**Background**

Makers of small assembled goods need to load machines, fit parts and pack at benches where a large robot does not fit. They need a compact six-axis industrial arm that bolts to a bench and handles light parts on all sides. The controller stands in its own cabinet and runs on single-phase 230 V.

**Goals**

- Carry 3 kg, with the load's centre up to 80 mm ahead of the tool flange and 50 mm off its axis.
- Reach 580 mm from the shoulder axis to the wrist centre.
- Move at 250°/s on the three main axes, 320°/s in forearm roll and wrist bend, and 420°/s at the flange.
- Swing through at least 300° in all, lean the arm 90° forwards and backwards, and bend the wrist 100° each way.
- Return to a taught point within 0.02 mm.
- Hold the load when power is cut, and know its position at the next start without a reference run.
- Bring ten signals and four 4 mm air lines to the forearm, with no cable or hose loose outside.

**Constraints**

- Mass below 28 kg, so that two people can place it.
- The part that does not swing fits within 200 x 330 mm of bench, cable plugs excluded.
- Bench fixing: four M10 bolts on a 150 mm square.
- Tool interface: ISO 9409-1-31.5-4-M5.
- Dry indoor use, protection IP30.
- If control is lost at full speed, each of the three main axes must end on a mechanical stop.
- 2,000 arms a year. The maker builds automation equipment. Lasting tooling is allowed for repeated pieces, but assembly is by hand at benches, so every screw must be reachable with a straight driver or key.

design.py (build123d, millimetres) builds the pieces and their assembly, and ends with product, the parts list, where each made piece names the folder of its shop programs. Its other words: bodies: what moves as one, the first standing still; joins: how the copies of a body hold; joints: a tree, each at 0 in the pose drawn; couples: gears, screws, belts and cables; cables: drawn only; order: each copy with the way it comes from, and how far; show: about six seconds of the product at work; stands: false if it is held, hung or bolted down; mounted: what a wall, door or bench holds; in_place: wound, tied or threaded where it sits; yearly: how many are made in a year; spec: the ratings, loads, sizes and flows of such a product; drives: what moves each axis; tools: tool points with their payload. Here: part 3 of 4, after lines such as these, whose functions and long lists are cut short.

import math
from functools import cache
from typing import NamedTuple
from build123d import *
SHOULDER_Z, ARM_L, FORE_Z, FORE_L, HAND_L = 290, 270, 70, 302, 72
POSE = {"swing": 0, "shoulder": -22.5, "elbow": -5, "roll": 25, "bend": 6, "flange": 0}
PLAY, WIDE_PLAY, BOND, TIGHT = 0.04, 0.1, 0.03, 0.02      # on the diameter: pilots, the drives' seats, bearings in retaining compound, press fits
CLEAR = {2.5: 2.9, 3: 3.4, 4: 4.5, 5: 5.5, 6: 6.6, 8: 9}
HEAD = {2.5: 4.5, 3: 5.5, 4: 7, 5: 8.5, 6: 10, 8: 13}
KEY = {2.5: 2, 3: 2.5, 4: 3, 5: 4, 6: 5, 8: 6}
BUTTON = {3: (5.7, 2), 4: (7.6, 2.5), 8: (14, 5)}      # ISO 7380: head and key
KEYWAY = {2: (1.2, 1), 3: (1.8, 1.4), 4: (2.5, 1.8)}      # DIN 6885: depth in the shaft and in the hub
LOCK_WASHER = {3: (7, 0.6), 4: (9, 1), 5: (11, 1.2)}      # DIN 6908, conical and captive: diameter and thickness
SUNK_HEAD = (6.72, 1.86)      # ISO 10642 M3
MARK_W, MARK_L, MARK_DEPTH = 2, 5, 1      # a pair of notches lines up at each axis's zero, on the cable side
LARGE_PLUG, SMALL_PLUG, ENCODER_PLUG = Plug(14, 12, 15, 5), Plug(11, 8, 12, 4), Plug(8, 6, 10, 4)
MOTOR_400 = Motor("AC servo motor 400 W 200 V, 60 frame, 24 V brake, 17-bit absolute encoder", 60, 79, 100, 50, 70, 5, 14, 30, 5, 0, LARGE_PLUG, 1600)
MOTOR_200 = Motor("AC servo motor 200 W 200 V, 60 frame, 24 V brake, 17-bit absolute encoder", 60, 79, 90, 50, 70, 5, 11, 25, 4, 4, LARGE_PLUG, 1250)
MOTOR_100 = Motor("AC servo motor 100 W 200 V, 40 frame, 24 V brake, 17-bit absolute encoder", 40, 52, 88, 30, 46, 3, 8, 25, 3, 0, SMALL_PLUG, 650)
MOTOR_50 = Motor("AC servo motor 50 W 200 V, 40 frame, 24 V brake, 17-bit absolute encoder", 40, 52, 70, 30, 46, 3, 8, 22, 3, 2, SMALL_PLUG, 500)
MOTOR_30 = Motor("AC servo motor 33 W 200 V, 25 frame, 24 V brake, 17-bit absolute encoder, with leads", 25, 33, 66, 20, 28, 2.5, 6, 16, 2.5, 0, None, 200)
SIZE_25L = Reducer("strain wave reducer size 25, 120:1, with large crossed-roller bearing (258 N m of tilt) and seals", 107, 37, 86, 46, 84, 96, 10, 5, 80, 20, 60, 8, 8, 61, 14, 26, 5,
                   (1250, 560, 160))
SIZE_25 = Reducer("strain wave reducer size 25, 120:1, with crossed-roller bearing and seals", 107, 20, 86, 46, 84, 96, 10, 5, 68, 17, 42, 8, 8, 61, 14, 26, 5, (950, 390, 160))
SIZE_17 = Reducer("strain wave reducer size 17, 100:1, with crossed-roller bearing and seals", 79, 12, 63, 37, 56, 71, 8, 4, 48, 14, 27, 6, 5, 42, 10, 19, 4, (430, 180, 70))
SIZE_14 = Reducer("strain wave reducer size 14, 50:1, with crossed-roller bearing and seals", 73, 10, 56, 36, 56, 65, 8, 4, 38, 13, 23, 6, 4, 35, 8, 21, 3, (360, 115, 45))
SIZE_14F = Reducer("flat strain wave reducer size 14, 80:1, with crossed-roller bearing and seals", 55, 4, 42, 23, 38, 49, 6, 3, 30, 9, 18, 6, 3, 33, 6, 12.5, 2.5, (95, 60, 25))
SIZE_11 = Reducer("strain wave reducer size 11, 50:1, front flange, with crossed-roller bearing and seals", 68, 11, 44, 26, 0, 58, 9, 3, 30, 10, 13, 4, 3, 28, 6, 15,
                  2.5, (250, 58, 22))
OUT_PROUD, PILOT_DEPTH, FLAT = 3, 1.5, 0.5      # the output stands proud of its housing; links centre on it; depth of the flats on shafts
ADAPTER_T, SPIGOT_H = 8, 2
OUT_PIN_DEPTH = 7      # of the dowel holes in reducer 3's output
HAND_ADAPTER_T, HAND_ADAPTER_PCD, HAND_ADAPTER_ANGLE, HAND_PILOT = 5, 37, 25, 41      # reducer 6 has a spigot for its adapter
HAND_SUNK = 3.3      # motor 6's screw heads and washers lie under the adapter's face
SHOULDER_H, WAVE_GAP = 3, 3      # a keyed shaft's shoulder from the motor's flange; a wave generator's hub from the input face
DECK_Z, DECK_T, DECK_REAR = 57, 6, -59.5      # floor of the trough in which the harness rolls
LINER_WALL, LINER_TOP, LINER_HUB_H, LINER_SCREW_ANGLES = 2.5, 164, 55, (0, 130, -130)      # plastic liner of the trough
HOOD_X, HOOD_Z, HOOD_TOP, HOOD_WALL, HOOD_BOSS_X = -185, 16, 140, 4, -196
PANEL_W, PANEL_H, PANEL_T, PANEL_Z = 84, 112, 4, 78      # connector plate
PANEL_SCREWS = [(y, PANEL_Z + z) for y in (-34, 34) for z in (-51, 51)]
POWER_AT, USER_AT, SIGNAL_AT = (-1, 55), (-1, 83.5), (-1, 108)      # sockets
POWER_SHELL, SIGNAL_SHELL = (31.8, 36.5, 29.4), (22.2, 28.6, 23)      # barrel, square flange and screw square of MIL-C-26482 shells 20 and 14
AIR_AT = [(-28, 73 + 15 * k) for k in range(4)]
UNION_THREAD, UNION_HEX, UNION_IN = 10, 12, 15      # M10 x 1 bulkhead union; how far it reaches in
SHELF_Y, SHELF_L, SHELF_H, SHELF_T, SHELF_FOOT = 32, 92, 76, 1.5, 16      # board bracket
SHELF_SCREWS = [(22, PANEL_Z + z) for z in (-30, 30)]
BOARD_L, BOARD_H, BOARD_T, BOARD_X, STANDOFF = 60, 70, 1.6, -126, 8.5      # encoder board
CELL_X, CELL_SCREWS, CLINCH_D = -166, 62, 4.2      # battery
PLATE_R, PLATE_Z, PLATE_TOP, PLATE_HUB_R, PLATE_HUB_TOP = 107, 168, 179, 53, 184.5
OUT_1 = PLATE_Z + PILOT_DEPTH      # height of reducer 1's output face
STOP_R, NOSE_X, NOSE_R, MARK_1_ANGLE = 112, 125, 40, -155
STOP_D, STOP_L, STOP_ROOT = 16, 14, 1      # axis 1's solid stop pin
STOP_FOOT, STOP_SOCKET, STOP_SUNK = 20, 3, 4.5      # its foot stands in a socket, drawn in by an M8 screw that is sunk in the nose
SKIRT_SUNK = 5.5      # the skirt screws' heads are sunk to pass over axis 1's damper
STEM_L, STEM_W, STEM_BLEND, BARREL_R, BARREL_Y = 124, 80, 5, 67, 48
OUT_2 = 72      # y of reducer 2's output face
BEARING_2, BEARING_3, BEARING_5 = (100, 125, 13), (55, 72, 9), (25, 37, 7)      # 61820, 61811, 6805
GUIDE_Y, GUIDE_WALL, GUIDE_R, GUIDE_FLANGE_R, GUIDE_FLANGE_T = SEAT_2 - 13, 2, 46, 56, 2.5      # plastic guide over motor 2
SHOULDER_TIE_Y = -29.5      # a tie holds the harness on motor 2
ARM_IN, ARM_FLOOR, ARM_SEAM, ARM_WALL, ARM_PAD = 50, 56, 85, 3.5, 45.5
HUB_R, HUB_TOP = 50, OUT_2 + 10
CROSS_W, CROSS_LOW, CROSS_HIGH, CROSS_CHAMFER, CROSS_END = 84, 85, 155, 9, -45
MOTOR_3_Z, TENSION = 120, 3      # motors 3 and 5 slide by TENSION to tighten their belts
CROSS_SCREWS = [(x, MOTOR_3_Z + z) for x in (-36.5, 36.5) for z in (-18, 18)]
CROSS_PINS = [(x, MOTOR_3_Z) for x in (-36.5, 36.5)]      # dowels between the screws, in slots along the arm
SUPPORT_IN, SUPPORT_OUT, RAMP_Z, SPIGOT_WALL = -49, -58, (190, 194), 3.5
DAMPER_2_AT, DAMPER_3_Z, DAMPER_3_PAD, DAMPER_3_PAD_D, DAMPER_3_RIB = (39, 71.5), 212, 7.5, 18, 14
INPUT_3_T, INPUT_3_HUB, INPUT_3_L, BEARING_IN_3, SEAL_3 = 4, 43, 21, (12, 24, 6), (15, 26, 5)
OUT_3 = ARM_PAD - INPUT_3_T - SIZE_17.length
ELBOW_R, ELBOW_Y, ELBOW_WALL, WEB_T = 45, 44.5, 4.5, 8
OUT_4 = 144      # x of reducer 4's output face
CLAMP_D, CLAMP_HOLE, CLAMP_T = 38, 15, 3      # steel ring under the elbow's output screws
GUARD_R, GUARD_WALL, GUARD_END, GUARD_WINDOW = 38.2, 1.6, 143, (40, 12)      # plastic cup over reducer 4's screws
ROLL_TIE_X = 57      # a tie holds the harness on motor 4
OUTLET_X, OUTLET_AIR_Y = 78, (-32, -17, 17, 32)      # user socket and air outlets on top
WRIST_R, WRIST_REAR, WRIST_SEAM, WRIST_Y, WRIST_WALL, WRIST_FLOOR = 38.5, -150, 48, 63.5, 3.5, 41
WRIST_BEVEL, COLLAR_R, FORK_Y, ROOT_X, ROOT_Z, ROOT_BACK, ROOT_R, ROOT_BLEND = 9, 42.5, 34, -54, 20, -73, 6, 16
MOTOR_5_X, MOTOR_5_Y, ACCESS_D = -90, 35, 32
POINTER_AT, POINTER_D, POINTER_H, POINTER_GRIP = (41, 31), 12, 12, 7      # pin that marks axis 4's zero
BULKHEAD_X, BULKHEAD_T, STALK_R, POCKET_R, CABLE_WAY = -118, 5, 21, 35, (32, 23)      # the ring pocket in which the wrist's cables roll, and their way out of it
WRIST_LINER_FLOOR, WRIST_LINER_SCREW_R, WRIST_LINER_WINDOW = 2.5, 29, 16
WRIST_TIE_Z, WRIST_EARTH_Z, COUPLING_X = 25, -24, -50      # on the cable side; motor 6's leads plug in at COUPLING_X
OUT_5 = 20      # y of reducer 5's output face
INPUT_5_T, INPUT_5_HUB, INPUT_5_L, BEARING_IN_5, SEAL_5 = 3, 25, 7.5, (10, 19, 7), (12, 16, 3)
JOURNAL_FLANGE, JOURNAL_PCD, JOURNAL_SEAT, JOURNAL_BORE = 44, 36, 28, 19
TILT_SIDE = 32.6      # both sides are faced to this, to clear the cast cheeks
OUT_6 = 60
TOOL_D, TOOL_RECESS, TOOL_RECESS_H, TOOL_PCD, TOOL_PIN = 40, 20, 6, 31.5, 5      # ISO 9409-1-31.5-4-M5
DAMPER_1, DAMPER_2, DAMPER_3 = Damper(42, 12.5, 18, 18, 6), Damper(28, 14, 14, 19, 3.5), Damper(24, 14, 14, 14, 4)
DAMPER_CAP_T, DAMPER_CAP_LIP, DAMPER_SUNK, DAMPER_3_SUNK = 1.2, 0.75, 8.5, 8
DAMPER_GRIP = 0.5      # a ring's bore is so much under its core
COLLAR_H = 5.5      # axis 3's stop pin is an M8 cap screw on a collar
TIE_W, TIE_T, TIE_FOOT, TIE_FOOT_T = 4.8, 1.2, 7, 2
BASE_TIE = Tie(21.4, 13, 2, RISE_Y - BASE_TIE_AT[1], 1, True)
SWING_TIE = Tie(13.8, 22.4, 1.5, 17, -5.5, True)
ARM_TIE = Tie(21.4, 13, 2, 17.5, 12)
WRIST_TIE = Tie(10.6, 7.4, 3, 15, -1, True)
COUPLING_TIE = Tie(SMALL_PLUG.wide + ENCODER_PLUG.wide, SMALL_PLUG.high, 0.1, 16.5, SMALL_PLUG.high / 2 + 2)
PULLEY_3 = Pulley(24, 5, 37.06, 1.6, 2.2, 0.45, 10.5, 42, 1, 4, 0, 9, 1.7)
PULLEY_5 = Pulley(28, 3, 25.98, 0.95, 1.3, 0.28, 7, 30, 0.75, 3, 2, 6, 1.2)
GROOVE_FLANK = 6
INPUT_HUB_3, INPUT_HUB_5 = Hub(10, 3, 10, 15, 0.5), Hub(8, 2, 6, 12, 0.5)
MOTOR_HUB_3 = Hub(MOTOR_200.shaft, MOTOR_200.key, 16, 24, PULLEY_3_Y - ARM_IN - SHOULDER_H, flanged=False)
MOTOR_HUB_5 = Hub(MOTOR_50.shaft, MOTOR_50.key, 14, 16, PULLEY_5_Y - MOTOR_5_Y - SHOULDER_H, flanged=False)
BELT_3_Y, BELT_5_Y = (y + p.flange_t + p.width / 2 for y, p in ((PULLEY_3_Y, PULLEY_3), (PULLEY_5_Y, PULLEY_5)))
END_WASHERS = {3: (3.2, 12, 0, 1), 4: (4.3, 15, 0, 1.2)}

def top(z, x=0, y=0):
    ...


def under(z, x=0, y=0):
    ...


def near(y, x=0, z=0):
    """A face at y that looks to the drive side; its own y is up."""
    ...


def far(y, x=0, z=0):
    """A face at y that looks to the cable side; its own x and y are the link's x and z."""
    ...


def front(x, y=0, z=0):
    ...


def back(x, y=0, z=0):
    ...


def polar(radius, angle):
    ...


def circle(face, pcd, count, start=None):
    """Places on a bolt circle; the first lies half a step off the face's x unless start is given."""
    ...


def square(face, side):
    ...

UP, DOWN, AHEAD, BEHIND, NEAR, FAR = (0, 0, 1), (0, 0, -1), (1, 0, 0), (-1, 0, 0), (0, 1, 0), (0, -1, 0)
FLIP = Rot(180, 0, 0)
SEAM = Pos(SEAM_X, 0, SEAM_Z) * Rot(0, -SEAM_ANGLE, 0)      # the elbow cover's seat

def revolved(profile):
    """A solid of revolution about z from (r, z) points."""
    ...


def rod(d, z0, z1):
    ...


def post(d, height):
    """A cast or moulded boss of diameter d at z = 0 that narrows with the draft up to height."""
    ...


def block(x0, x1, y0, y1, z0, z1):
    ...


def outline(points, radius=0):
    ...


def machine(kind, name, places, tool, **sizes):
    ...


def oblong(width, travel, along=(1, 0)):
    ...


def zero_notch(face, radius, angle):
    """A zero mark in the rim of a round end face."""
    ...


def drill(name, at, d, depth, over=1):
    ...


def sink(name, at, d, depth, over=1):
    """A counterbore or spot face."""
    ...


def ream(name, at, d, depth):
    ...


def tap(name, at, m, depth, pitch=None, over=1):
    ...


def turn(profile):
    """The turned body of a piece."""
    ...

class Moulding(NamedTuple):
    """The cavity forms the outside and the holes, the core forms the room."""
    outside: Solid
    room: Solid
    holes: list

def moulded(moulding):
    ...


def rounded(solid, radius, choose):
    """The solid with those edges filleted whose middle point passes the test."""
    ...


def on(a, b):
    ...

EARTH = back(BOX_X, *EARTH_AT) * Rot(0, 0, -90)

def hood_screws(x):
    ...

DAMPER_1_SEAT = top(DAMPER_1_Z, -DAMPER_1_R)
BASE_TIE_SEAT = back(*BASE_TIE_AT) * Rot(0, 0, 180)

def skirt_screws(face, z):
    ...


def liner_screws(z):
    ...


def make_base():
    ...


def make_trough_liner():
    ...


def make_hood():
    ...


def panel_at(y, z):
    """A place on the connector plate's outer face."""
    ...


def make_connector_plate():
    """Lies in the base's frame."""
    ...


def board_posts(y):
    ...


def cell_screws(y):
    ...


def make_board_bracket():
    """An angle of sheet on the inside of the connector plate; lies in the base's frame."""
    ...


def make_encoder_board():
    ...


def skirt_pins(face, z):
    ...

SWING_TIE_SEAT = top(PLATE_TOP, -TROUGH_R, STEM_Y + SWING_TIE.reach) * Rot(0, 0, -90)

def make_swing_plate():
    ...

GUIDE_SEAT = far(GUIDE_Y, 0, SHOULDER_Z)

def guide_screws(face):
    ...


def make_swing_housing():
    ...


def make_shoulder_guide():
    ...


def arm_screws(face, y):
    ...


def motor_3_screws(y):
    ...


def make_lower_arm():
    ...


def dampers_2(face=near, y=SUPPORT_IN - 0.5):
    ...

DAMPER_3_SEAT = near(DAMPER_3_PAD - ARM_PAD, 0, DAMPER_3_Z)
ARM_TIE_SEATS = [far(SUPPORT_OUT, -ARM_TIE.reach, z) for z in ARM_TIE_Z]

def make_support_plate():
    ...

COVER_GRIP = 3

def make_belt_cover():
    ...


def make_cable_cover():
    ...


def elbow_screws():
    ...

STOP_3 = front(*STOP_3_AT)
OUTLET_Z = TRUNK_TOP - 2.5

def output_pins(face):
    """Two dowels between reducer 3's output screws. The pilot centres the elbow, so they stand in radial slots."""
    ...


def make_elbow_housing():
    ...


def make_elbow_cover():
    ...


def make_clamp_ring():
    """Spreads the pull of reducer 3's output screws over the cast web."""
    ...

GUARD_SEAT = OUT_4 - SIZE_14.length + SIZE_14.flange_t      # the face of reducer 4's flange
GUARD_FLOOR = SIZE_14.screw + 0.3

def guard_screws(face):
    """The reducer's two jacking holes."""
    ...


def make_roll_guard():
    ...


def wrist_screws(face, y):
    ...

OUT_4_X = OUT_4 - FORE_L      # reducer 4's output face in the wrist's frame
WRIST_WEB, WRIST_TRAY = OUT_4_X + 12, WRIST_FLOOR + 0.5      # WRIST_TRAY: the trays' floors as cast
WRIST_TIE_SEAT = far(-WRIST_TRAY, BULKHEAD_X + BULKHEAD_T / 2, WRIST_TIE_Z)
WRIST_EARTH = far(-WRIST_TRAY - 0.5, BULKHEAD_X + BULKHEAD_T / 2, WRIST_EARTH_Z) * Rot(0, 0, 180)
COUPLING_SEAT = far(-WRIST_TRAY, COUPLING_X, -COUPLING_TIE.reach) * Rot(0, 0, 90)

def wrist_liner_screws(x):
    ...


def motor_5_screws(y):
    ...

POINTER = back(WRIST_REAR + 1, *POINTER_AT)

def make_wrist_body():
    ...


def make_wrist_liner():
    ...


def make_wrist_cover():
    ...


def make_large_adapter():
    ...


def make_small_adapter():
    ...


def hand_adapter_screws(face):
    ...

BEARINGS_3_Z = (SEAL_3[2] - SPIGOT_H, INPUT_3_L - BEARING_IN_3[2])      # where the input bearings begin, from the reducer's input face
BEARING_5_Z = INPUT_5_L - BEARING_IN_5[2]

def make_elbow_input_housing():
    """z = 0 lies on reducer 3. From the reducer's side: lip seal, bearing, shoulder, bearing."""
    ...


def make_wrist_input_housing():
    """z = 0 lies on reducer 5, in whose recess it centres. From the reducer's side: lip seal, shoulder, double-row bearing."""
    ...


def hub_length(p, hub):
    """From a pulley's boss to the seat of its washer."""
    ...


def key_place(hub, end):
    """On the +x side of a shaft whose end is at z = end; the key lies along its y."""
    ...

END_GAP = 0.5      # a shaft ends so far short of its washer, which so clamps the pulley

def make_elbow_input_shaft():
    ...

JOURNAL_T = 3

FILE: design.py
@cache
def make_wrist_journal():
    """Hollow pin of axis 5's cable side; z = 0 lies on the cheek."""
    r, seat, pin, hole = JOURNAL_FLANGE / 2, JOURNAL_SEAT / 2 - PLAY / 2, BEARING_5[0] / 2 - PLAY / 2, JOURNAL_BORE / 2
    step, end = FORK_Y - WRIST_FLOOR, TILT_SIDE - BEARING_5[2] - WRIST_FLOOR
    with BuildPart() as part:
        turn([(hole + 1, end), (pin - 0.5, end), (pin, end + 0.5), (pin, step), (seat - 0.3, step), (seat, step + 0.3), (seat, 0), (r, 0), (r, JOURNAL_T - 0.5), (r - 0.5, JOURNAL_T),
              (hole + 2, JOURNAL_T), (hole, JOURNAL_T - 2), (hole, end + 1)])
        drill("screws", circle(top(JOURNAL_T), JOURNAL_PCD, 4), CLEAR[3], JOURNAL_T + 0.5)
    return part.part


TOOL_T, GREASE_HOLE = HAND_L - OUT_6, 6


@cache
def make_tool_flange():
    """ISO 9409-1-31.5-4-M5; z = 0 lies on reducer 6's output."""
    r, recess, pilot, floor = TOOL_D / 2, TOOL_RECESS / 2, SIZE_11.out / 2 + PLAY / 2, TOOL_T - TOOL_RECESS_H
    hole = GREASE_HOLE / 2 - 0.1
    with BuildPart() as part:
        turn([(hole, 0), (pilot, 0), (pilot, 0.3 - PILOT_DEPTH), (pilot + 0.3, -PILOT_DEPTH), (r, -PILOT_DEPTH), (r, TOOL_T - 0.7), (r - 0.7, TOOL_T), (recess + 0.5, TOOL_T),
              (recess, TOOL_T - 0.5), (recess, floor), (hole, floor)])
        machine("ream", "seat of the grease plug", top(floor), rod(GREASE_HOLE, -floor - 1, 1), d=GREASE_HOLE, depth=floor + 1, over=1)
        tap("tool screws", circle(top(TOOL_T), TOOL_PCD, 4), 5, 7.5)
        ream("tool pin", top(TOOL_T, 0, TOOL_PCD / 2), TOOL_PIN, 6)
        drill("flange screws", circle(top(floor), SIZE_11.out_pcd, SIZE_11.out_holes), CLEAR[3], floor + 0.5)
        sink("flange screw heads", circle(top(floor), SIZE_11.out_pcd, SIZE_11.out_holes), 6, 3)
        zero_notch(top(TOOL_T), r, 180)
    return part.part


@cache
def make_pointer():
    r, hole, head = POINTER_D / 2, CLEAR[5] / 2, HEAD[5] / 2 + 0.25
    with BuildPart() as part:
        turn([(hole, 0), (r, 0), (r, POINTER_H - 0.5), (r - 0.5, POINTER_H), (head, POINTER_H), (head, POINTER_GRIP), (hole, POINTER_GRIP)])
    return part.part

@cache
def make_swing_stop():
    """Axis 1's stop pin; z = 0 is the swing plate's underside, and its foot is clamped on the socket's floor."""
    r, foot, low = STOP_D / 2, STOP_FOOT / 2 - PLAY / 2, -STOP_SOCKET
    with BuildPart() as part:
        turn([(0, low), (foot - 0.3, low), (foot, low + 0.3), (foot, 0), (r + STOP_ROOT, 0), (r, STOP_ROOT), (r, STOP_L - 0.5), (r - 0.5, STOP_L), (0, STOP_L)])
        tap("stop screw", under(low), 8, 10.5)
    return part.part


@cache
def make_stop_sleeve():
    """The collar under the head of axis 3's stop screw."""
    r, hole = HEAD[8] / 2, 4.2
    with BuildPart() as part:
        turn([(hole, 0), (r, 0), (r, COLLAR_H), (hole, COLLAR_H)])
    return part.part


def damper_core(d):
    """Outer profile of a damper's steel core, upward; z = 0 is the ring's seat. Its foot stands on the socket's floor, and its cap keeps the ring on."""
    r, foot, cap, high = d.core / 2 - PLAY / 2, d.spigot / 2 - PLAY / 2, d.core / 2 + DAMPER_CAP_LIP, d.h + DAMPER_CAP_T
    shoulder = [(foot, 0), (r, 0)] if foot != r else []
    return [(foot - 0.5, -d.socket), (foot, 0.5 - d.socket), *shoulder, (r, d.h), (cap, d.h), (cap, high - 0.3), (cap - 0.3, high)]


@cache
def make_swing_damper_sleeve():
    """Screwed down from above."""
    profile, hole, head = damper_core(DAMPER_1), CLEAR[8] / 2, HEAD[8] / 2 + 0.25
    low, high = profile[0][1], profile[-1][1]
    with BuildPart() as part:
        turn([(hole, low), *profile, (head, high), (head, high - DAMPER_SUNK), (hole, high - DAMPER_SUNK)])
    return part.part


def tapped_core(d, relief=0):
    """Drawn into its socket by a screw from behind the support plate; a relief before the thread gives that screw length to stretch."""
    profile = damper_core(d)
    low, high = profile[0][1], profile[-1][1]
    with BuildPart() as part:
        turn([(0, low), *profile, (0, high)])
        if relief:
            sink("relief", under(low), CLEAR[8], relief)
        tap("damper screw", under(low + relief), 8, high - low - relief + 2.5, over=relief + 1)
    return part.part


@cache
def make_damper_sleeve():
    return tapped_core(DAMPER_2, DAMPER_2.socket)


@cache
def make_elbow_damper_sleeve():
    return tapped_core(DAMPER_3)


@cache
def damper_moulding(d):
    return Moulding(rounded(post(d.d, d.h), 1, lambda p: on(p.Z, d.h)), rod(d.core - DAMPER_GRIP, 0, d.h), [])


@cache
def make_swing_damper_ring():
    """A length of polyurethane tube: its wall is too thick to mould."""
    with BuildPart() as part:
        with BuildSketch():
            Circle(DAMPER_1.d / 2)
            Circle((DAMPER_1.core - DAMPER_GRIP) / 2, mode=Mode.SUBTRACT)
        extrude(amount=DAMPER_1.h)
    return part.part


@cache
def make_damper_ring():
    return moulded(damper_moulding(DAMPER_2))


@cache
def make_elbow_damper_ring():
    return moulded(damper_moulding(DAMPER_3))


# ================================================================ bought parts
@cache
def cap_screw(m, length):
    """ISO 4762; z = 0 is the face under the head."""
    r, head = m / 2, HEAD[m] / 2
    with BuildPart() as part:
        add(revolved([(0, -length), (r - 0.12 * m, -length), (r, 0.12 * m - length), (r, 0), (head, 0), (head, 0.9 * m), (head - 0.1 * m, m), (0, m)]))
        with BuildSketch(Plane.XY.offset(m)):
            RegularPolygon(KEY[m] / 2, 6, major_radius=False)
        extrude(amount=-0.55 * m, mode=Mode.SUBTRACT)
    return part.part


def socket_screw(profile, across, high, deep):
    with BuildPart() as part:
        add(revolved(profile))
        with BuildSketch(Plane.XY.offset(high)):
            RegularPolygon(across / 2, 6, major_radius=False)
        extrude(amount=-deep, mode=Mode.SUBTRACT)
    return part.part


@cache
def button_screw(m, length):
    """ISO 7380; z = 0 is the face under the head."""
    r, head, high = m / 2, BUTTON[m][0] / 2, 0.55 * m
    return socket_screw([(0, -length), (r - 0.12 * m, -length), (r, 0.12 * m - length), (r, 0), (head, 0), (head, 0.15 * high), (0.91 * head, 0.4 * high), (0.41 * head, high), (0, high)],
                        BUTTON[m][1], high, 0.35 * m)


@cache
def sunk_screw(length):
    """ISO 10642 M3; z = 0 is the top of its head."""
    return socket_screw([(0, -length), (1.2, -length), (1.5, 0.3 - length), (1.5, -SUNK_HEAD[1]), (SUNK_HEAD[0] / 2, 0), (0, 0)], 2, 0, 1.3)


def turned(profile):
    with BuildPart() as part:
        with BuildSketch(Plane.XZ):
            Polygon(*profile, align=None)
        revolve(axis=Axis.Z)
    return part.part


def ring(inner, outer, z0, z1):
    return turned([(inner / 2, z0), (outer / 2, z0), (outer / 2, z1), (inner / 2, z1)])


@cache
def washer_screw(m, length):
    """DIN 6900: a cap screw with a captive washer; z = 0 is the washer's lower face."""
    with BuildPart() as part:
        add([Pos(0, 0, 1) * cap_screw(m, length), rod(max(2 * m, 7), 0, 1)])
    return part.part


@cache
def lock_screw(m, length):
    """DIN 6900-5: a cap screw with a captive conical washer, drawn pressed flat; z = 0 is the washer's lower face."""
    d, t = LOCK_WASHER[m]
    with BuildPart() as part:
        add([Pos(0, 0, t) * cap_screw(m, length), rod(d, 0, t)])
    return part.part


@cache
def end_washer(m):
    return ring(*END_WASHERS[m])


@cache
def lock_washer():
    return ring(4.3, 8, 0, 0.5)


@cache
def key(hub):
    """DIN 6885 A; z = 0 is the shaft's surface."""
    with BuildPart() as part:
        add(Pos(0, 0, -KEYWAY[hub.key][0]) * Solid.extrude(oblong(hub.key, hub.key_l - hub.key, (0, 1)), (0, 0, hub.key)))
    return part.part


@cache
def lip_seal(seal):
    """z = 0 faces the grease; the lip is drawn 0.1 into its shaft."""
    r, outer, w = seal[0] / 2, seal[1] / 2 + TIGHT, seal[2]
    case = outer - (outer - r) / 3
    return turned([(case, 0), (outer, 0), (outer, w), (r + 0.6, w), (r - 0.1, 0.5 * w), (r + 0.4, 0.3 * w), (r + 0.9, 0.7 * w), (case, 0.7 * w)])


SEAL_WASHERS = {2.5: (2.6, 5, 0, 0.5), 3: (3.1, 6, 0, 1), 5: (5.1, 9, 0, 1)}


@cache
def seal_washer(m):
    """Soft copper: keeps the reducer's grease out of a motor screw's hole."""
    return ring(*SEAL_WASHERS[m])


@cache
def dowel(d, length):
    return turned([(0, 0), (0.4 * d, 0), (d / 2, 0.1 * d), (d / 2, length - 0.1 * d), (0.4 * d, length), (0, length)])


@cache
def o_ring(inside, cord):
    with BuildPart() as part:
        Torus((inside + cord) / 2, cord / 2)
    return part.part


def ball_row(bearing, grow):
    """Where the rings part."""
    d, outside, width = bearing
    r = d / 2 + 0.155 * (outside - d) + grow
    return [(r, 0), (r, 0.3 * width), (r + 0.05 * (outside - d), width / 2), (r, 0.7 * width), (r, width)]


@cache
def inner_ring(bearing):
    return turned([(bearing[0] / 2, 0), *ball_row(bearing, 0), (bearing[0] / 2, bearing[2])])


@cache
def outer_ring(bearing):
    return turned([(bearing[1] / 2, 0), *ball_row(bearing, 0.03), (bearing[1] / 2, bearing[2])])


def stations(m):
    """Where a motor's stator and brake end."""
    return -round(0.52 * m.length), -round(0.78 * m.length)


def motor_thread(m):
    return 2 * m.screw + 1


@cache
def motor_stator(m):
    stator = stations(m)[0]
    with BuildPart() as part:
        with BuildSketch():
            Rectangle(m.frame, m.frame)
            Circle(m.corners / 2, mode=Mode.INTERSECT)
        extrude(amount=stator)
        add(rod(m.pilot, 0, 2.5))
        add([rod(m.shaft + 0.1, stator, 3), rod(0.5 * m.frame + 1, stator + 4, -8)], mode=Mode.SUBTRACT)
        if m.key:
            add(rod(m.shaft + 3.1, -2.1, 3), mode=Mode.SUBTRACT)
        add([p * rod(m.screw, -motor_thread(m), 0) for p in circle(top(0), m.pcd, 4)], mode=Mode.SUBTRACT)
    return part.part


def plugs_of(m):
    return m.plug, ENCODER_PLUG


def plug_places(m):
    """On the back of the brake, beside the encoder: the socket for power and brake, and the encoder's header."""
    return [under(stations(m)[1], 0.15 * m.frame + 0.5 + p.high / 2, s * (p.wide / 2 + 0.3)) for s, p in zip((-1, 1), plugs_of(m))]


def plug_body(p, z0, z1):
    return block(-p.high / 2, p.high / 2, -p.wide / 2, p.wide / 2, z0, z1)


def tongue(p, tight=0):
    """Of a power plug, or of an encoder's header; keyed by its cut corner."""
    u, v = p.high / 2 - 0.6 + tight, p.wide / 2 - 0.6 + tight
    return Solid.extrude(outline([(-u, -v), (u - 1.5, -v), (u, 1.5 - v), (u, v), (-u, v)]), (0, 0, p.mates if p is ENCODER_PLUG else -p.mates))


BOOT_X, BOOT_APART = 15.5, 2      # where motor 6's two leads leave its brake


@cache
def motor_brake(m):
    stator, brake = stations(m)
    with BuildPart() as part:
        add(rod(0.94 * m.frame, brake, stator))
        add([rod(m.shaft + 0.1, brake, stator), rod(0.6 * m.frame + 1, stator - 5.2, stator - 2.8)], mode=Mode.SUBTRACT)
        if m.plug:
            power, signal = plug_places(m)
            add(power * tongue(m.plug), mode=Mode.SUBTRACT)
            add(signal * tongue(ENCODER_PLUG, TIGHT))
        else:
            add(block(0.4 * m.frame, BOOT_X + 2.5, -BOOT_APART - 2.5, BOOT_APART + 2.5, brake, brake + 8))
    return part.part


@cache
def motor_encoder(m):
    brake = stations(m)[1]
    with BuildPart() as part:
        add(revolved([(0, -m.length), (0.42 * m.frame - 2, -m.length), (0.42 * m.frame, 2 - m.length), (0.42 * m.frame, brake), (0, brake)]))
        add(block(0.15 * m.frame, m.frame, -m.frame, m.frame, -m.length, brake), mode=Mode.SUBTRACT)
        add(rod(0.2 * m.frame + 1, 5 - m.length, brake), mode=Mode.SUBTRACT)
    return part.part


def motor_key(m, hub):
    return key_place(hub, m.shaft_l - 1)


@cache
def motor_rotor(m):
    """Shaft with its magnets, brake disc and encoder hub."""
    stator, brake = stations(m)
    with BuildPart() as part:
        add([rod(m.shaft, brake + 0.5, m.shaft_l), rod(0.5 * m.frame, stator + 4.1, -8.1), rod(0.6 * m.frame, stator - 5, stator - 3), rod(0.2 * m.frame - 1, 6 - m.length, brake + 1)])
        if m.key:
            hub = MOTOR_HUB_3 if m is MOTOR_200 else MOTOR_HUB_5
            add(rod(m.shaft + 3, -2, SHOULDER_H))
            add(motor_key(m, hub) * key(hub), mode=Mode.SUBTRACT)
        else:
            add(block(m.shaft / 2 - FLAT, m.shaft, -m.shaft, m.shaft, 4, m.shaft_l), mode=Mode.SUBTRACT)
        add(rod(m.tip, m.shaft_l - 3 * m.tip, m.shaft_l), mode=Mode.SUBTRACT)
    return part.part


@cache
def motor_plug(p):
    """z = 0 is the face with which it mates."""
    with BuildPart() as part:
        add(plug_body(p, 0, p.long))
        if p is ENCODER_PLUG:
            add(tongue(p), mode=Mode.SUBTRACT)
        else:
            add(tongue(p, TIGHT))
    return part.part


@cache
def lead_socket(p):
    """The mate of a plug, on the end of a motor's lead."""
    with BuildPart() as part:
        add(plug_body(p, -p.long, 0))
        if p is ENCODER_PLUG:
            add(tongue(p, TIGHT))
        else:
            add(tongue(p), mode=Mode.SUBTRACT)
    return part.part


def raceway(r, grow):
    """The vee of the crossed rollers, from the output end."""
    middle, h = -(r.out_t + OUT_PROUD) / 2, (r.out_t - OUT_PROUD) / 4
    return [(r.out / 2 + grow, middle + h), (r.out / 2 + grow + h, middle), (r.out / 2 + grow, middle - h)]


@cache
def reducer_ring(r):
    """Housing with the circular spline and the outer race."""
    end, nose, flange, teeth = -r.length, r.nose / 2, r.flange / 2, r.wave / 2 + 1
    if r is SIZE_11:
        spigot = [(HAND_PILOT / 2, end), (HAND_PILOT / 2, end + SPIGOT_H), (nose, end + SPIGOT_H)]
        outside = [*spigot, (nose, -SPIGOT_H - r.flange_t), (flange, -SPIGOT_H - r.flange_t), (flange, -SPIGOT_H - 1), (flange - 1, -SPIGOT_H), (r.out / 2 + 0.05, -SPIGOT_H)]
    else:
        outside = [(flange, end), (flange, end + r.flange_t), (nose, end + r.flange_t), (nose, -OUT_PROUD - 0.5), (nose - 0.5, -OUT_PROUD), (r.out / 2 + 0.05, -OUT_PROUD)]
    mouth = [(teeth, end + SPIGOT_H + 0.5), (r.recess / 2, end + SPIGOT_H + 0.5), (r.recess / 2, end)] if r.recess else [(teeth, end)]
    band, step = end + 0.35 * r.length, math.copysign(0.5, teeth + 1.5 - r.out / 2) - r.out_t
    with BuildPart() as part:
        add(revolved([*outside, *raceway(r, 0.05), (r.out / 2 + 0.05, step), (teeth + 1.5, step), (teeth + 1.5, band), (teeth, band), *mouth]))
        d = r.screw if r is SIZE_17 else CLEAR[r.screw]
        add([p * rod(d, end if r is not SIZE_11 else -SPIGOT_H - r.flange_t, 0 if r is SIZE_11 else end + r.flange_t) for p in ring_holes(r, top(0))], mode=Mode.SUBTRACT)
        if r is SIZE_11:
            add([p * rod(2.5, 0, 6) for p in hand_adapter_screws(top(end))], mode=Mode.SUBTRACT)
            add(block(-TOOL_D / 2 - 6, -TOOL_D / 2, -MARK_W / 2, MARK_W / 2, -SPIGOT_H - MARK_DEPTH / 2, 0), mode=Mode.SUBTRACT)      # zero mark
        if r is SIZE_14:
            add([p * rod(3, -r.flange_t, 0) for p in guard_screws(top(end + r.flange_t))], mode=Mode.SUBTRACT)
    return part.part


def ring_holes(r, face):
    return circle(face, r.pcd, r.holes, {SIZE_11: 7, SIZE_14F: 0}.get(r))


def out_thread(r):
    return r.out_t - 1.5


@cache
def reducer_cup(r):
    """Output flange with the inner race, and the thin toothed cup."""
    hole, mouth, cam = HEAD[r.tip] / 2 + 1, (SPIGOT_H + 1 if r.recess else 1.5) - r.length, r.wave / 2
    with BuildPart() as part:
        add(revolved([(hole, 0), (r.out / 2 - 0.3, 0), (r.out / 2, -0.3), *raceway(r, 0), (r.out / 2, -r.out_t), (cam + 0.95, -r.out_t), (cam + 0.95, mouth), (cam + 0.05, mouth),
                      (cam + 0.05, -r.out_t - 0.8), (hole, -r.out_t - 0.8)]))
        add([p * rod(r.out_screw, -out_thread(r), 0) for p in circle(top(0), r.out_pcd, r.out_holes)], mode=Mode.SUBTRACT)
        if r is SIZE_17:
            add([p * rod(4 + TIGHT, -OUT_PIN_DEPTH, 0) for p in output_pins(top(0))], mode=Mode.SUBTRACT)
    return part.part


WEB = 2      # floor of the wave generator's hub, which the end screw clamps


@cache
def wave_generator(r):
    """Cam in its thin ball bearing, on a hub with a flat in its bore."""
    low, hub, cam = (SPIGOT_H + 1.5 if r.recess else 2.5) - r.length, 0.85 * r.shaft, r.wave / 2
    high, mouth = low + 0.2 * r.length, WAVE_GAP - r.length
    with BuildPart() as part:
        add(revolved([(0, mouth), (hub, mouth), (hub, low + 1), (0.75 * cam, low + 1), (0.75 * cam, low), (cam, low), (cam, high), (0.75 * cam, high),
                      (0.75 * cam, high - 1),
                      (hub, high - 1), (hub, WEB - r.seat), (0, WEB - r.seat)]))
        add(rod(r.shaft, -r.length, -r.seat) - block(r.shaft / 2 - FLAT, 20, -20, 20, mouth + 0.5, 0), mode=Mode.SUBTRACT)
        add(rod(CLEAR[r.tip], -r.seat, 0), mode=Mode.SUBTRACT)
    return part.part


@cache
def pulley(p, hub):
    """z = 0 is the face of its boss."""
    r, hole, rim = p.outside / 2, hub.bore / 2, p.flange_t if hub.flanged else 0
    centre, high, end = r - p.depth + p.groove_r, hub.boss_h + rim, hub.boss_h + p.width + 2 * p.flange_t
    root = Vector(centre, 0) + Vector(polar(p.groove_r, 90 + GROOVE_FLANK))
    mouth = root + Vector(polar(p.depth, GROOVE_FLANK))
    with BuildSketch() as groove:
        with BuildLine():
            ThreePointArc(root, (r - p.depth, 0), (root.X, -root.Y))
            Polyline((root.X, -root.Y), (mouth.X, -mouth.Y), mouth, root)
        make_face()
    with BuildPart() as part:
        with BuildSketch(Plane.XY.offset(high)) as teeth:
            Circle(r)
            with PolarLocations(0, p.teeth, 180 / p.teeth):
                add(groove.sketch, mode=Mode.SUBTRACT)
            fillet([v for v in teeth.vertices() if on(math.hypot(v.X, v.Y), r) and abs(v.Y) > 0.01], p.tip_r)
        extrude(amount=end - rim - high)
        add(rod(hub.boss, 0, hub.boss_h))
        if hub.flanged:
            add([rod(p.flange, hub.boss_h, high), rod(p.flange, end - rim, end)])
        add([rod(hub.bore, 0, end), block(0, hole + KEYWAY[hub.key][1], -hub.key / 2, hub.key / 2, 0, end)], mode=Mode.SUBTRACT)
        if p.sunk:
            add(rod(END_WASHERS[p.screw][1] + 0.5, end - p.sunk, end), mode=Mode.SUBTRACT)
    return part.part


@cache
def belt(p, centres):
    """Round two pulleys, at the origin and at x = centres."""
    r = p.outside / 2      # toothed all round, drawn with teeth on the straight runs only
    with BuildPart() as part:
        with BuildSketch():
            with Locations((centres / 2, 0)):
                SlotCenterToCenter(centres, 2 * (r + p.belt_t))
                SlotCenterToCenter(centres, 2 * r, mode=Mode.SUBTRACT)
            with Locations((centres / 2, 0)):
                with GridLocations(p.pitch, 2 * r - p.depth + 0.8, int((centres - 1.4 * r) / p.pitch), 2):
                    Rectangle(0.55 * p.pitch, p.depth)
        extrude(amount=p.belt_w / 2, both=True)
    return part.part


@cache
def flange_socket(shell):
    """Round multipole socket; z = 0 is the panel."""
    d, side, screws = shell
    with BuildPart() as part:
        with BuildSketch():
            RectangleRounded(side, side, 3)
            with GridLocations(screws, screws, 2, 2):
                Circle(1.6, mode=Mode.SUBTRACT)
        extrude(amount=2.5)
        add(revolved([(0, -12), (d / 2, -12), (d / 2, 14), (d / 2 - 1.5, 14), (d / 2 - 1.5, 5), (0, 5)]))
        add(block(-1, 1, d / 2 - 2.5, d / 2 - 1, 4, 14))
        add([p * rod(1.2, 4, 12) for p in circle(top(0), 0.55 * d, 8)])
    return part.part


@cache
def user_socket():
    with BuildPart() as part:
        with BuildSketch():
            RegularPolygon(7, 6, major_radius=False)
        extrude(amount=3)
        add(rod(12, -7, 4))
        add(rod(9, -1, 4), mode=Mode.SUBTRACT)
    return part.part


@cache
def air_union():
    """An M5 port outside, and a collet for the tube inside."""
    with BuildPart() as part:
        with BuildSketch():
            RegularPolygon(UNION_HEX / 2, 6, major_radius=False)
        extrude(amount=5)
        add([rod(UNION_THREAD, -8, 0), rod(UNION_THREAD - 1.6, -UNION_IN, -8)])
        add(revolved([(0, -UNION_IN), (2, -UNION_IN), (2, -2), (1.5, -2), (1.5, 0), (2.5, 0), (2.5, 5), (0, 5)]), mode=Mode.SUBTRACT)
    return part.part


@cache
def standoff():
    return ring(3, CLINCH_D, 0, SHELF_T + STANDOFF)


@cache
def cable_tie(t):
    """z = 0 is the mount's seat; the cables run along its z if it is upright, else along its y."""
    edge, half = t.reach - t.wide / 2 - 0.1, TIE_W / 2
    with BuildPart() as part:
        with BuildSketch(Plane((t.reach, 0, t.lift), AHEAD, UP if t.upright else FAR)):
            RectangleRounded(t.wide + 2 * TIE_T, t.high + 2 * TIE_T, t.corner + TIE_T)
            RectangleRounded(t.wide, t.high, t.corner, mode=Mode.SUBTRACT)
        extrude(amount=half, both=True)
        add([rod(TIE_FOOT, 0, TIE_FOOT_T), block(0, edge, -half, half, 0, TIE_FOOT_T), block(edge - 3, edge, -half, half, min(t.lift, 0), max(t.lift, TIE_FOOT_T))])
        add(rod(CLEAR[3], -1, TIE_FOOT_T + 1), mode=Mode.SUBTRACT)
    return part.part


@cache
def motor_tie(m):
    """Round motor 2 and the harness under it, or round motor 4 and the cables on its top and sides."""
    h = m.frame / 2
    if m is MOTOR_400:
        half = [(10.6, -h - 13), (h, 3.8 - h), (h, h - 3.8), (h - 3.8, h)]
    else:
        half = [(h - 3, -h), (h, 3 - h), (h + 4, h - 8), (h + 4, h - 5), (h - 4, h + 4)]
    with BuildPart() as part:
        with BuildSketch():
            inside = Polygon(*half, *[(-u, v) for u, v in reversed(half)], align=None)
            offset(amount=TIE_T)
            add(inside, mode=Mode.SUBTRACT)
        extrude(amount=TIE_W / 2, both=True)
    return part.part


@cache
def clinch_nut():
    return turned([(1.5, -0.9), (CLINCH_D / 2, -0.9), (CLINCH_D / 2, 0), (3.15, 0), (3.15, 1.5), (1.5, 1.5)])


@cache
def ring_lug():
    """DIN 46234, 4-2.5."""
    with BuildPart() as part:
        add([rod(8, 0, 0.8), block(-1.8, 1.8, -9, 0, 0, 0.8), far(0, 0, 1.8) * rod(3.6, 5, 10)])
        add(rod(4.3, -1, 2), mode=Mode.SUBTRACT)
    return part.part


@cache
def battery():
    """One AA lithium cell in a shell with two ears."""
    with BuildPart() as part:
        with BuildSketch():
            RectangleRounded(16, CELL_SCREWS + 8, 3)
            with Locations((0, -CELL_SCREWS / 2), (0, CELL_SCREWS / 2)):
                Circle(1.7, mode=Mode.SUBTRACT)
        extrude(amount=2)
        add([block(-8, 8, -26, 26, 1, 9), far(0, 0, 9) * rod(16, -26, 26)])
    return part.part


@cache
def core_plug():
    """DIN 443; z = 0 is its rim."""
    r = GREASE_HOLE / 2 + 2 * TIGHT
    return turned([(0, -3), (r - 0.4, -3), (r, -2.6), (r, 0), (r - 0.5, 0), (r - 0.5, -2.5), (0, -2.5)])


@cache
def access_plug():
    r = ACCESS_D / 2
    return turned([(0, 0.2), (r - 1, 0.2), (r - 1, -7.5), (r - 0.4, -7.5), (r + 0.4, -5.4), (r - 0.05, -5.1), (r - 0.05, 0), (r + 1.5, 0), (r + 1.5, 1.2), (0, 1.2)])


# ================================================================ assembly
BASE = Rot(0, 0, 180)
SWING = BASE * Rot(0, 0, POSE["swing"])
ARM = SWING * Pos(0, 0, SHOULDER_Z) * Rot(0, POSE["shoulder"], 0)
ELBOW = ARM * Pos(0, 0, ARM_L) * Rot(0, POSE["elbow"], 0)
WRIST = ELBOW * Pos(FORE_L, 0, FORE_Z) * Rot(POSE["roll"], 0, 0)
TILT = WRIST * Rot(0, POSE["bend"], 0)
HAND = TILT * Rot(POSE["flange"], 0, 0)

# Each reducer's housing, and its output as the next link has turned it.
RING_1, CUP_1 = BASE * top(OUT_1), SWING * top(OUT_1)
RING_2, CUP_2 = SWING * near(OUT_2, 0, SHOULDER_Z), ARM * near(OUT_2)
RING_3, CUP_3 = ARM * far(OUT_3, 0, ARM_L), ELBOW * far(OUT_3)
RING_4, CUP_4 = ELBOW * front(OUT_4, 0, FORE_Z), WRIST * front(OUT_4_X)
RING_5, CUP_5 = WRIST * far(OUT_5), TILT * far(OUT_5)
RING_6, CUP_6 = TILT * front(OUT_6), HAND * front(OUT_6)
# What stands on each reducer's input face.
ADAPTER_1, ADAPTER_2, ADAPTER_4 = (place * Pos(0, 0, -r.length - ADAPTER_T) for place, r in ((RING_1, SIZE_25L), (RING_2, SIZE_25), (RING_4, SIZE_14)))
ADAPTER_6 = RING_6 * Pos(0, 0, -SIZE_11.length - HAND_ADAPTER_T)
INPUT_3, INPUT_5 = RING_3 * Pos(0, 0, -SIZE_17.length) * FLIP, RING_5 * Pos(0, 0, -SIZE_14F.length) * FLIP
# The motors' flanges, turned so that their plugs face the harness.
MOTOR_1 = ADAPTER_1 * Pos(0, 0, -SPIGOT_H) * Rot(0, 0, 180)
MOTOR_2 = ADAPTER_2 * Pos(0, 0, -SPIGOT_H) * Rot(0, 0, -90)
MOTOR_3 = ARM * near(ARM_IN, 0, MOTOR_3_Z) * Rot(0, 0, 90)
MOTOR_4 = ADAPTER_4 * Pos(0, 0, -SPIGOT_H) * Rot(0, 0, 180)
MOTOR_5 = WRIST * near(MOTOR_5_Y, MOTOR_5_X) * Rot(0, 0, -90)
MOTOR_6 = ADAPTER_6 * Rot(0, 0, 180)
PLUGGED = [(MOTOR_1, MOTOR_400), (MOTOR_2, MOTOR_400), (MOTOR_3, MOTOR_200), (MOTOR_4, MOTOR_100), (MOTOR_5, MOTOR_50)]
# Motor 6's two leads end in sockets that lie side by side in a tie, on the wrist's cable side.
LEAD_SOCKETS = [WRIST * back(COUPLING_X - TIE_W, -WRIST_TRAY - TIE_FOOT_T - p.high / 2, s * (COUPLING_TIE.wide - p.wide) / 2) for s, p in ((1, SMALL_PLUG), (-1, ENCODER_PLUG))]
POWER_PLUGS, SIGNAL_PLUGS = ([*(place * plug_places(m)[k] for place, m in PLUGGED), LEAD_SOCKETS[k]] for k in (0, 1))
# Each pulley's boss lies on a shoulder: the motor's, then the input shaft's.
PULLEYS_3 = [(MOTOR_3 * Pos(0, 0, SHOULDER_H), MOTOR_HUB_3), (INPUT_3 * Pos(0, 0, INPUT_3_L), INPUT_HUB_3)]
PULLEYS_5 = [(MOTOR_5 * Pos(0, 0, SHOULDER_H), MOTOR_HUB_5), (INPUT_5 * Pos(0, 0, INPUT_5_L), INPUT_HUB_5)]
WAVE_1, WAVE_2, WAVE_4, WAVE_6 = RING_1 * Rot(0, 0, 180), RING_2 * Rot(0, 0, -90), RING_4 * Rot(0, 0, 180), RING_6 * Rot(0, 0, 180)
SUPPORT_2, SUPPORT_3, SUPPORT_5 = SWING * near(-BARREL_Y, 0, SHOULDER_Z), ELBOW * near(-ELBOW_Y), TILT * near(-TILT_SIDE)
INPUT_BEARINGS_3, INPUT_BEARING_5 = [INPUT_3 * Pos(0, 0, z) for z in BEARINGS_3_Z], INPUT_5 * Pos(0, 0, BEARING_5_Z)
BOARD_Y = SHELF_Y - SHELF_T - STANDOFF
STOP_1 = SWING * under(PLATE_Z, STOP_R)
EARTHS = [BASE * EARTH, WRIST * WRIST_EARTH]
TIE_SEATS = [BASE * BASE_TIE_SEAT, SWING * SWING_TIE_SEAT, *(ARM * p for p in ARM_TIE_SEATS), WRIST * WRIST_TIE_SEAT, WRIST * COUPLING_SEAT]
GUARD = ELBOW * front(GUARD_SEAT, 0, FORE_Z)
SUNK = 0.1      # a countersunk head lies so far under its face
CABLE_SIDE = Rot(180, 0, 0)      # turns the wrist cover over


def out_screws(cup, r, grip):
    return circle(cup * Pos(0, 0, grip), r.out_pcd, r.out_holes)


def end_screw(wave, r):
    return wave * Pos(0, 0, WEB - r.seat)


def pulley_ends(p, pulleys, above=0):
    return [place * Pos(0, 0, hub_length(p, hub) + above) for place, hub in pulleys]


def input_key(p, place, hub):
    return place * key_place(hub, hub_length(p, hub) - END_GAP)


def head_seats(adapter_place, motor, washer_t=0):
    floor = HAND_ADAPTER_T - HAND_SUNK if motor is MOTOR_30 else ADAPTER_T + SPIGOT_H - motor.screw - 1
    return circle(adapter_place * Pos(0, 0, floor + washer_t), motor.pcd, 4)


if __name__ == "__main__":
    assembly = Compound(children=[
        BASE * make_base(),  # Base-1
        BASE * top(DECK_Z) * make_trough_liner(),  # Trough liner-1
        *[BASE * p * sunk_screw(8) for p in liner_screws(DECK_Z + LINER_WALL - SUNK)],  # Liner screw
        *[p * ring_lug() for p in EARTHS],  # Earth lug
        *[p * Pos(0, 0, 0.8) * lock_washer() for p in EARTHS],  # Earth washer
        *[p * Pos(0, 0, 1.3) * cap_screw(4, 8) for p in EARTHS],  # Earth screw
        BASE * make_hood(),  # Rear hood-1
        *[BASE * p * cap_screw(5, 60) for p in hood_screws(HOOD_BOSS_X + 5.5)],  # Hood screw
        BASE * make_connector_plate(),  # Connector plate-1
        *[BASE * panel_at(*p) * cap_screw(3, 8) for p in PANEL_SCREWS],  # Plate screw
        BASE * panel_at(*POWER_AT) * flange_socket(POWER_SHELL),  # Power socket-1
        BASE * panel_at(*SIGNAL_AT) * flange_socket(SIGNAL_SHELL),  # Signal socket-1
        *[BASE * p * Pos(0, 0, 2.5) * cap_screw(3, 6) for at, shell in ((POWER_AT, POWER_SHELL), (SIGNAL_AT, SIGNAL_SHELL)) for p in square(panel_at(*at), shell[2])],  # Socket screw
        *[p * user_socket() for p in (BASE * panel_at(*USER_AT), ELBOW * top(OUTLET_Z, OUTLET_X))],  # User socket
        *[BASE * panel_at(*p) * air_union() for p in AIR_AT],  # Air union
        *[ELBOW * top(OUTLET_Z, OUTLET_X, y) * air_union() for y in OUTLET_AIR_Y],  # Air union
        BASE * make_board_bracket(),  # Board bracket-1
        *[BASE * front(HOOD_X + SHELF_T, *p) * lock_screw(3, 6) for p in SHELF_SCREWS],  # Bracket screw
        *[BASE * p * standoff() for p in board_posts(SHELF_Y)],  # Standoff
        BASE * far(BOARD_Y, BOARD_X, PANEL_Z) * make_encoder_board(),  # Encoder board-1
        *[BASE * p * cap_screw(3, 6) for p in board_posts(BOARD_Y - BOARD_T)],  # Board screw
        *[BASE * p * FLIP * clinch_nut() for p in cell_screws(SHELF_Y)],  # Clinch nut
        BASE * far(SHELF_Y - SHELF_T, CELL_X, PANEL_Z) * battery(),  # Battery-1
        *[BASE * p * cap_screw(3, 6) for p in cell_screws(SHELF_Y - SHELF_T - 2)],  # Battery screw
        BASE * DAMPER_1_SEAT * make_swing_damper_ring(),  # Swing damper ring-1
        BASE * DAMPER_1_SEAT * make_swing_damper_sleeve(),  # Swing damper sleeve-1
        BASE * DAMPER_1_SEAT * Pos(0, 0, DAMPER_1.h + DAMPER_CAP_T - DAMPER_SUNK) * cap_screw(8, 25),  # Swing damper screw-1

        TIE_SEATS[0] * cable_tie(BASE_TIE),  # Base tie-1
        TIE_SEATS[1] * cable_tie(SWING_TIE),  # Swing tie-1
        *[p * cable_tie(ARM_TIE) for p in TIE_SEATS[2:4]],  # Arm tie
        TIE_SEATS[4] * cable_tie(WRIST_TIE),  # Wrist tie-1
        TIE_SEATS[5] * cable_tie(COUPLING_TIE),  # Coupling tie-1
        *[p * Pos(0, 0, TIE_FOOT_T) * cap_screw(3, 6) for p in TIE_SEATS],  # Tie screw
        SWING * far(SHOULDER_TIE_Y, 0, SHOULDER_Z) * motor_tie(MOTOR_400),  # Shoulder tie-1
        ELBOW * front(ROLL_TIE_X, 0, FORE_Z) * motor_tie(MOTOR_100),  # Motor tie-1
        *[p * motor_plug(LARGE_PLUG) for p in POWER_PLUGS[:3]],  # Large plug
        *[p * motor_plug(SMALL_PLUG) for p in POWER_PLUGS[3:]],  # Small plug
        *[p * motor_plug(ENCODER_PLUG) for p in SIGNAL_PLUGS],  # Encoder plug
        LEAD_SOCKETS[0] * lead_socket(SMALL_PLUG),  # Power lead socket-1
        LEAD_SOCKETS[1] * lead_socket(ENCODER_PLUG),  # Encoder lead socket-1

        *[p * motor_stator(MOTOR_400) for p in (MOTOR_1, MOTOR_2)],  # Main stator
        *[p * motor_rotor(MOTOR_400) for p in (MOTOR_1, MOTOR_2)],  # Main rotor
        *[p * motor_brake(MOTOR_400) for p in (MOTOR_1, MOTOR_2)],  # Main brake
        *[p * motor_encoder(MOTOR_400) for p in (MOTOR_1, MOTOR_2)],  # Main encoder
        *[p * make_large_adapter() for p in (ADAPTER_1, ADAPTER_2)],  # Large adapter
        *[p * Pos(0, 0, 0.6) * o_ring(MOTOR_400.pilot, 1.5) for p in (MOTOR_1, MOTOR_2)],  # Large O-ring
        *[q * seal_washer(5) for p in (ADAPTER_1, ADAPTER_2) for q in head_seats(p, MOTOR_400)],  # Main seal washer
        *[q * cap_screw(5, 14) for p in (ADAPTER_1, ADAPTER_2) for q in head_seats(p, MOTOR_400, 1)],  # Main motor screw
        *[end_screw(p, r) * lock_screw(5, 14) for p, r in ((WAVE_1, SIZE_25L), (WAVE_2, SIZE_25))],  # Main end screw
        WAVE_1 * wave_generator(SIZE_25L),  # Swing wave generator-1
        RING_1 * reducer_ring(SIZE_25L),  # Swing circular spline-1
        CUP_1 * reducer_cup(SIZE_25L),  # Swing flexspline-1
        *[p * cap_screw(5, 55) for p in ring_holes(SIZE_25L, RING_1 * Pos(0, 0, SIZE_25L.flange_t - SIZE_25L.length))],  # Swing reducer screw
        *[p * cap_screw(8, 25) for p in out_screws(CUP_1, SIZE_25L, PLATE_HUB_TOP - OUT_1)],  # Swing output screw
        WAVE_2 * wave_generator(SIZE_25),  # Main wave generator-1
        RING_2 * reducer_ring(SIZE_25),  # Main circular spline-1
        CUP_2 * reducer_cup(SIZE_25),  # Main flexspline-1
        *[p * cap_screw(5, 40) for p in ring_holes(SIZE_25, RING_2 * Pos(0, 0, SIZE_25.flange_t - SIZE_25.length))],  # Main reducer screw
        *[p * cap_screw(8, 20) for p in out_screws(CUP_2, SIZE_25, HUB_TOP - OUT_2)],  # Main output screw

        SWING * make_swing_plate(),  # Swing plate-1
        STOP_1 * make_swing_stop(),  # Swing stop-1
        SWING * top(PLATE_TOP - STOP_SUNK, STOP_R) * button_screw(8, 12),  # Stop screw-1
        SWING * make_swing_housing(),  # Swing housing-1
        *[SWING * p * washer_screw(5, 14) for p in skirt_screws(under, PLATE_Z + SKIRT_SUNK)],  # Skirt screw
        *[SWING * p * dowel(4, 12) for p in skirt_pins(top, PLATE_TOP - 6)],  # Dowel
        SWING * GUIDE_SEAT * make_shoulder_guide(),  # Shoulder guide-1
        *[SWING * p * washer_screw(4, 10) for p in guide_screws(GUIDE_SEAT * Pos(0, 0, GUIDE_FLANGE_T))],  # Guide screw
        SUPPORT_2 * outer_ring(BEARING_2),  # Shoulder bearing outer-1
        SUPPORT_2 * inner_ring(BEARING_2),  # Shoulder bearing inner-1

        ARM * make_lower_arm(),  # Lower arm-1
        ARM * make_support_plate(),  # Support plate-1
        *[ARM * far(CROSS_END + 6, x, z) * dowel(4, 12) for x, z in CROSS_PINS],  # Dowel
        *[ARM * far(SUPPORT_OUT, x, z) * cap_screw(5, 25) for x, z in CROSS_SCREWS],  # Support screw
        *[ARM * p * make_damper_ring() for p in dampers_2()],  # Damper ring
        *[ARM * p * make_damper_sleeve() for p in dampers_2()],  # Damper sleeve
        *[ARM * p * cap_screw(8, 20) for p in dampers_2(far, SUPPORT_OUT)],  # Damper screw
        ARM * DAMPER_3_SEAT * make_elbow_damper_ring(),  # Elbow damper ring-1
        ARM * DAMPER_3_SEAT * make_elbow_damper_sleeve(),  # Elbow damper sleeve-1
        ARM * far(SUPPORT_OUT + DAMPER_3_SUNK, 0, DAMPER_3_Z) * cap_screw(8, 25),  # Elbow damper screw-1
        ARM * make_belt_cover(),  # Belt cover-1
        ARM * make_cable_cover(),  # Cable cover-1
        *[ARM * p * cap_screw(3, 8) for p in arm_screws(near, ARM_SEAM + COVER_GRIP) + arm_screws(far, SUPPORT_OUT - COVER_GRIP)],  # Cover screw

        MOTOR_3 * motor_stator(MOTOR_200),  # Elbow stator-1
        MOTOR_3 * motor_rotor(MOTOR_200),  # Elbow rotor-1
        MOTOR_3 * motor_brake(MOTOR_200),  # Elbow brake-1
        MOTOR_3 * motor_encoder(MOTOR_200),  # Elbow encoder-1
        *[ARM * p * washer_screw(5, 16) for p in motor_3_screws(ARM_FLOOR)],  # Elbow motor screw
        PULLEYS_3[0][0] * pulley(PULLEY_3, MOTOR_HUB_3),  # Elbow motor pulley-1
        MOTOR_3 * motor_key(MOTOR_200, MOTOR_HUB_3) * key(MOTOR_HUB_3),  # Elbow motor key-1
        PULLEYS_3[1][0] * pulley(PULLEY_3, INPUT_HUB_3),  # Elbow pulley-1
        input_key(PULLEY_3, *PULLEYS_3[1]) * key(INPUT_HUB_3),  # Elbow key-1
        *[p * end_washer(4) for p in pulley_ends(PULLEY_3, PULLEYS_3)],  # Elbow pulley washer
        *[p * button_screw(4, 10) for p in pulley_ends(PULLEY_3, PULLEYS_3, END_WASHERS[4][3])],  # Elbow pulley screw
        ARM * far(BELT_3_Y, 0, MOTOR_3_Z) * Rot(0, 0, 90) * belt(PULLEY_3, ARM_L - MOTOR_3_Z),  # Elbow belt-1
        INPUT_3 * make_elbow_input_housing(),  # Elbow input housing-1
        INPUT_3 * make_elbow_input_shaft(),  # Elbow input shaft-1
        *[p * outer_ring(BEARING_IN_3) for p in INPUT_BEARINGS_3],  # Elbow input bearing outer
        *[p * inner_ring(BEARING_IN_3) for p in INPUT_BEARINGS_3],  # Elbow input bearing inner
        INPUT_3 * Pos(0, 0, -SPIGOT_H) * lip_seal(SEAL_3),  # Elbow input seal-1
        RING_3 * wave_generator(SIZE_17),  # Elbow wave generator-1
        end_screw(RING_3, SIZE_17) * lock_screw(4, 10),  # Elbow end screw-1
        RING_3 * reducer_ring(SIZE_17),  # Elbow circular spline-1
        CUP_3 * reducer_cup(SIZE_17),  # Elbow flexspline-1
        *[ARM * p * cap_screw(4, 25) for p in ring_holes(SIZE_17, near(ARM_FLOOR, 0, ARM_L))],  # Elbow reducer screw
        CUP_3 * Pos(0, 0, WEB_T) * make_clamp_ring(),  # Clamp ring-1
        *[p * cap_screw(5, 20) for p in out_screws(CUP_3, SIZE_17, WEB_T + CLAMP_T)],  # Elbow output screw
        *[p * dowel(4, 12) for p in output_pins(CUP_3 * Pos(0, 0, -OUT_PIN_DEPTH))],  # Dowel

        ELBOW * make_elbow_housing(),  # Elbow housing-1
        SUPPORT_3 * outer_ring(BEARING_3),  # Elbow bearing outer-1
        SUPPORT_3 * inner_ring(BEARING_3),  # Elbow bearing inner-1
        ELBOW * STOP_3 * make_stop_sleeve(),  # Painted stop-1
        ELBOW * STOP_3 * Pos(0, 0, COLLAR_H) * cap_screw(8, 16),  # Painted screw-1
        ELBOW * SEAM * make_elbow_cover(),  # Elbow cover-1
        *[ELBOW * p * Pos(0, 0, COVER_GRIP) * cap_screw(3, 8) for p in elbow_screws()],  # Cover screw
        MOTOR_4 * motor_stator(MOTOR_100),  # Roll stator-1
        MOTOR_4 * motor_rotor(MOTOR_100),  # Roll rotor-1
        MOTOR_4 * motor_brake(MOTOR_100),  # Roll brake-1
        MOTOR_4 * motor_encoder(MOTOR_100),  # Roll encoder-1
        ADAPTER_4 * make_small_adapter(),  # Small adapter-1
        MOTOR_4 * Pos(0, 0, 0.6) * o_ring(MOTOR_100.pilot, 1.5),  # Small O-ring-1
        *[p * seal_washer(3) for p in head_seats(ADAPTER_4, MOTOR_100)],  # Roll seal washer
        *[p * cap_screw(3, 14) for p in head_seats(ADAPTER_4, MOTOR_100, 1)],  # Roll motor screw
        WAVE_4 * wave_generator(SIZE_14),  # Roll wave generator-1
        end_screw(WAVE_4, SIZE_14) * cap_screw(3, 8),  # Roll end screw-1
        RING_4 * reducer_ring(SIZE_14),  # Roll circular spline-1
        CUP_4 * reducer_cup(SIZE_14),  # Roll flexspline-1
        *[p * cap_screw(4, 25) for p in ring_holes(SIZE_14, RING_4 * Pos(0, 0, SIZE_14.flange_t - SIZE_14.length))],  # Roll reducer screw
        *[p * cap_screw(4, 20) for p in out_screws(CUP_4, SIZE_14, WRIST_WEB - OUT_4_X)],  # Roll output screw
        GUARD * make_roll_guard(),  # Roll guard-1
        *[p * sunk_screw(12) for p in guard_screws(GUARD * Pos(0, 0, GUARD_FLOOR + GUARD_WALL - SUNK))],  # Guard screw

        WRIST * make_wrist_body(),  # Wrist body-1
        WRIST * back(BULKHEAD_X) * make_wrist_liner(),  # Wrist liner-1
        *[WRIST * p * sunk_screw(8) for p in wrist_liner_screws(BULKHEAD_X - WRIST_LINER_FLOOR + SUNK)],  # Liner screw
        WRIST * POINTER * make_pointer(),  # Pointer-1
        WRIST * POINTER * Pos(0, 0, POINTER_GRIP) * cap_screw(5, 16),  # Pointer screw-1
        WRIST * front(ROOT_X) * access_plug(),  # Access plug-1
        *[WRIST * p * make_wrist_cover() for p in (Location(), CABLE_SIDE)],  # Wrist cover
        *[WRIST * p * cap_screw(3, 8) for p in wrist_screws(near, WRIST_SEAM + COVER_GRIP) + wrist_screws(far, -WRIST_SEAM - COVER_GRIP)],  # Cover screw
        MOTOR_5 * motor_stator(MOTOR_50),  # Bend stator-1
        MOTOR_5 * motor_rotor(MOTOR_50),  # Bend rotor-1
        MOTOR_5 * motor_brake(MOTOR_50),  # Bend brake-1
        MOTOR_5 * motor_encoder(MOTOR_50),  # Bend encoder-1
        *[WRIST * p * washer_screw(3, 12) for p in motor_5_screws(WRIST_FLOOR)],  # Bend motor screw
        PULLEYS_5[0][0] * pulley(PULLEY_5, MOTOR_HUB_5),  # Wrist motor pulley-1
        MOTOR_5 * motor_key(MOTOR_50, MOTOR_HUB_5) * key(MOTOR_HUB_5),  # Wrist motor key-1
        PULLEYS_5[1][0] * pulley(PULLEY_5, INPUT_HUB_5),  # Wrist pulley-1
        input_key(PULLEY_5, *PULLEYS_5[1]) * key(INPUT_HUB_5),  # Wrist key-1
        *[p * end_washer(3) for p in pulley_ends(PULLEY_5, PULLEYS_5)],  # Wrist pulley washer
        *[p * button_screw(3, 8) for p in pulley_ends(PULLEY_5, PULLEYS_5, END_WASHERS[3][3])],  # Wrist pulley screw
        WRIST * far(BELT_5_Y, MOTOR_5_X) * belt(PULLEY_5, -MOTOR_5_X),  # Wrist belt-1
        INPUT_5 * make_wrist_input_housing(),  # Wrist input housing-1
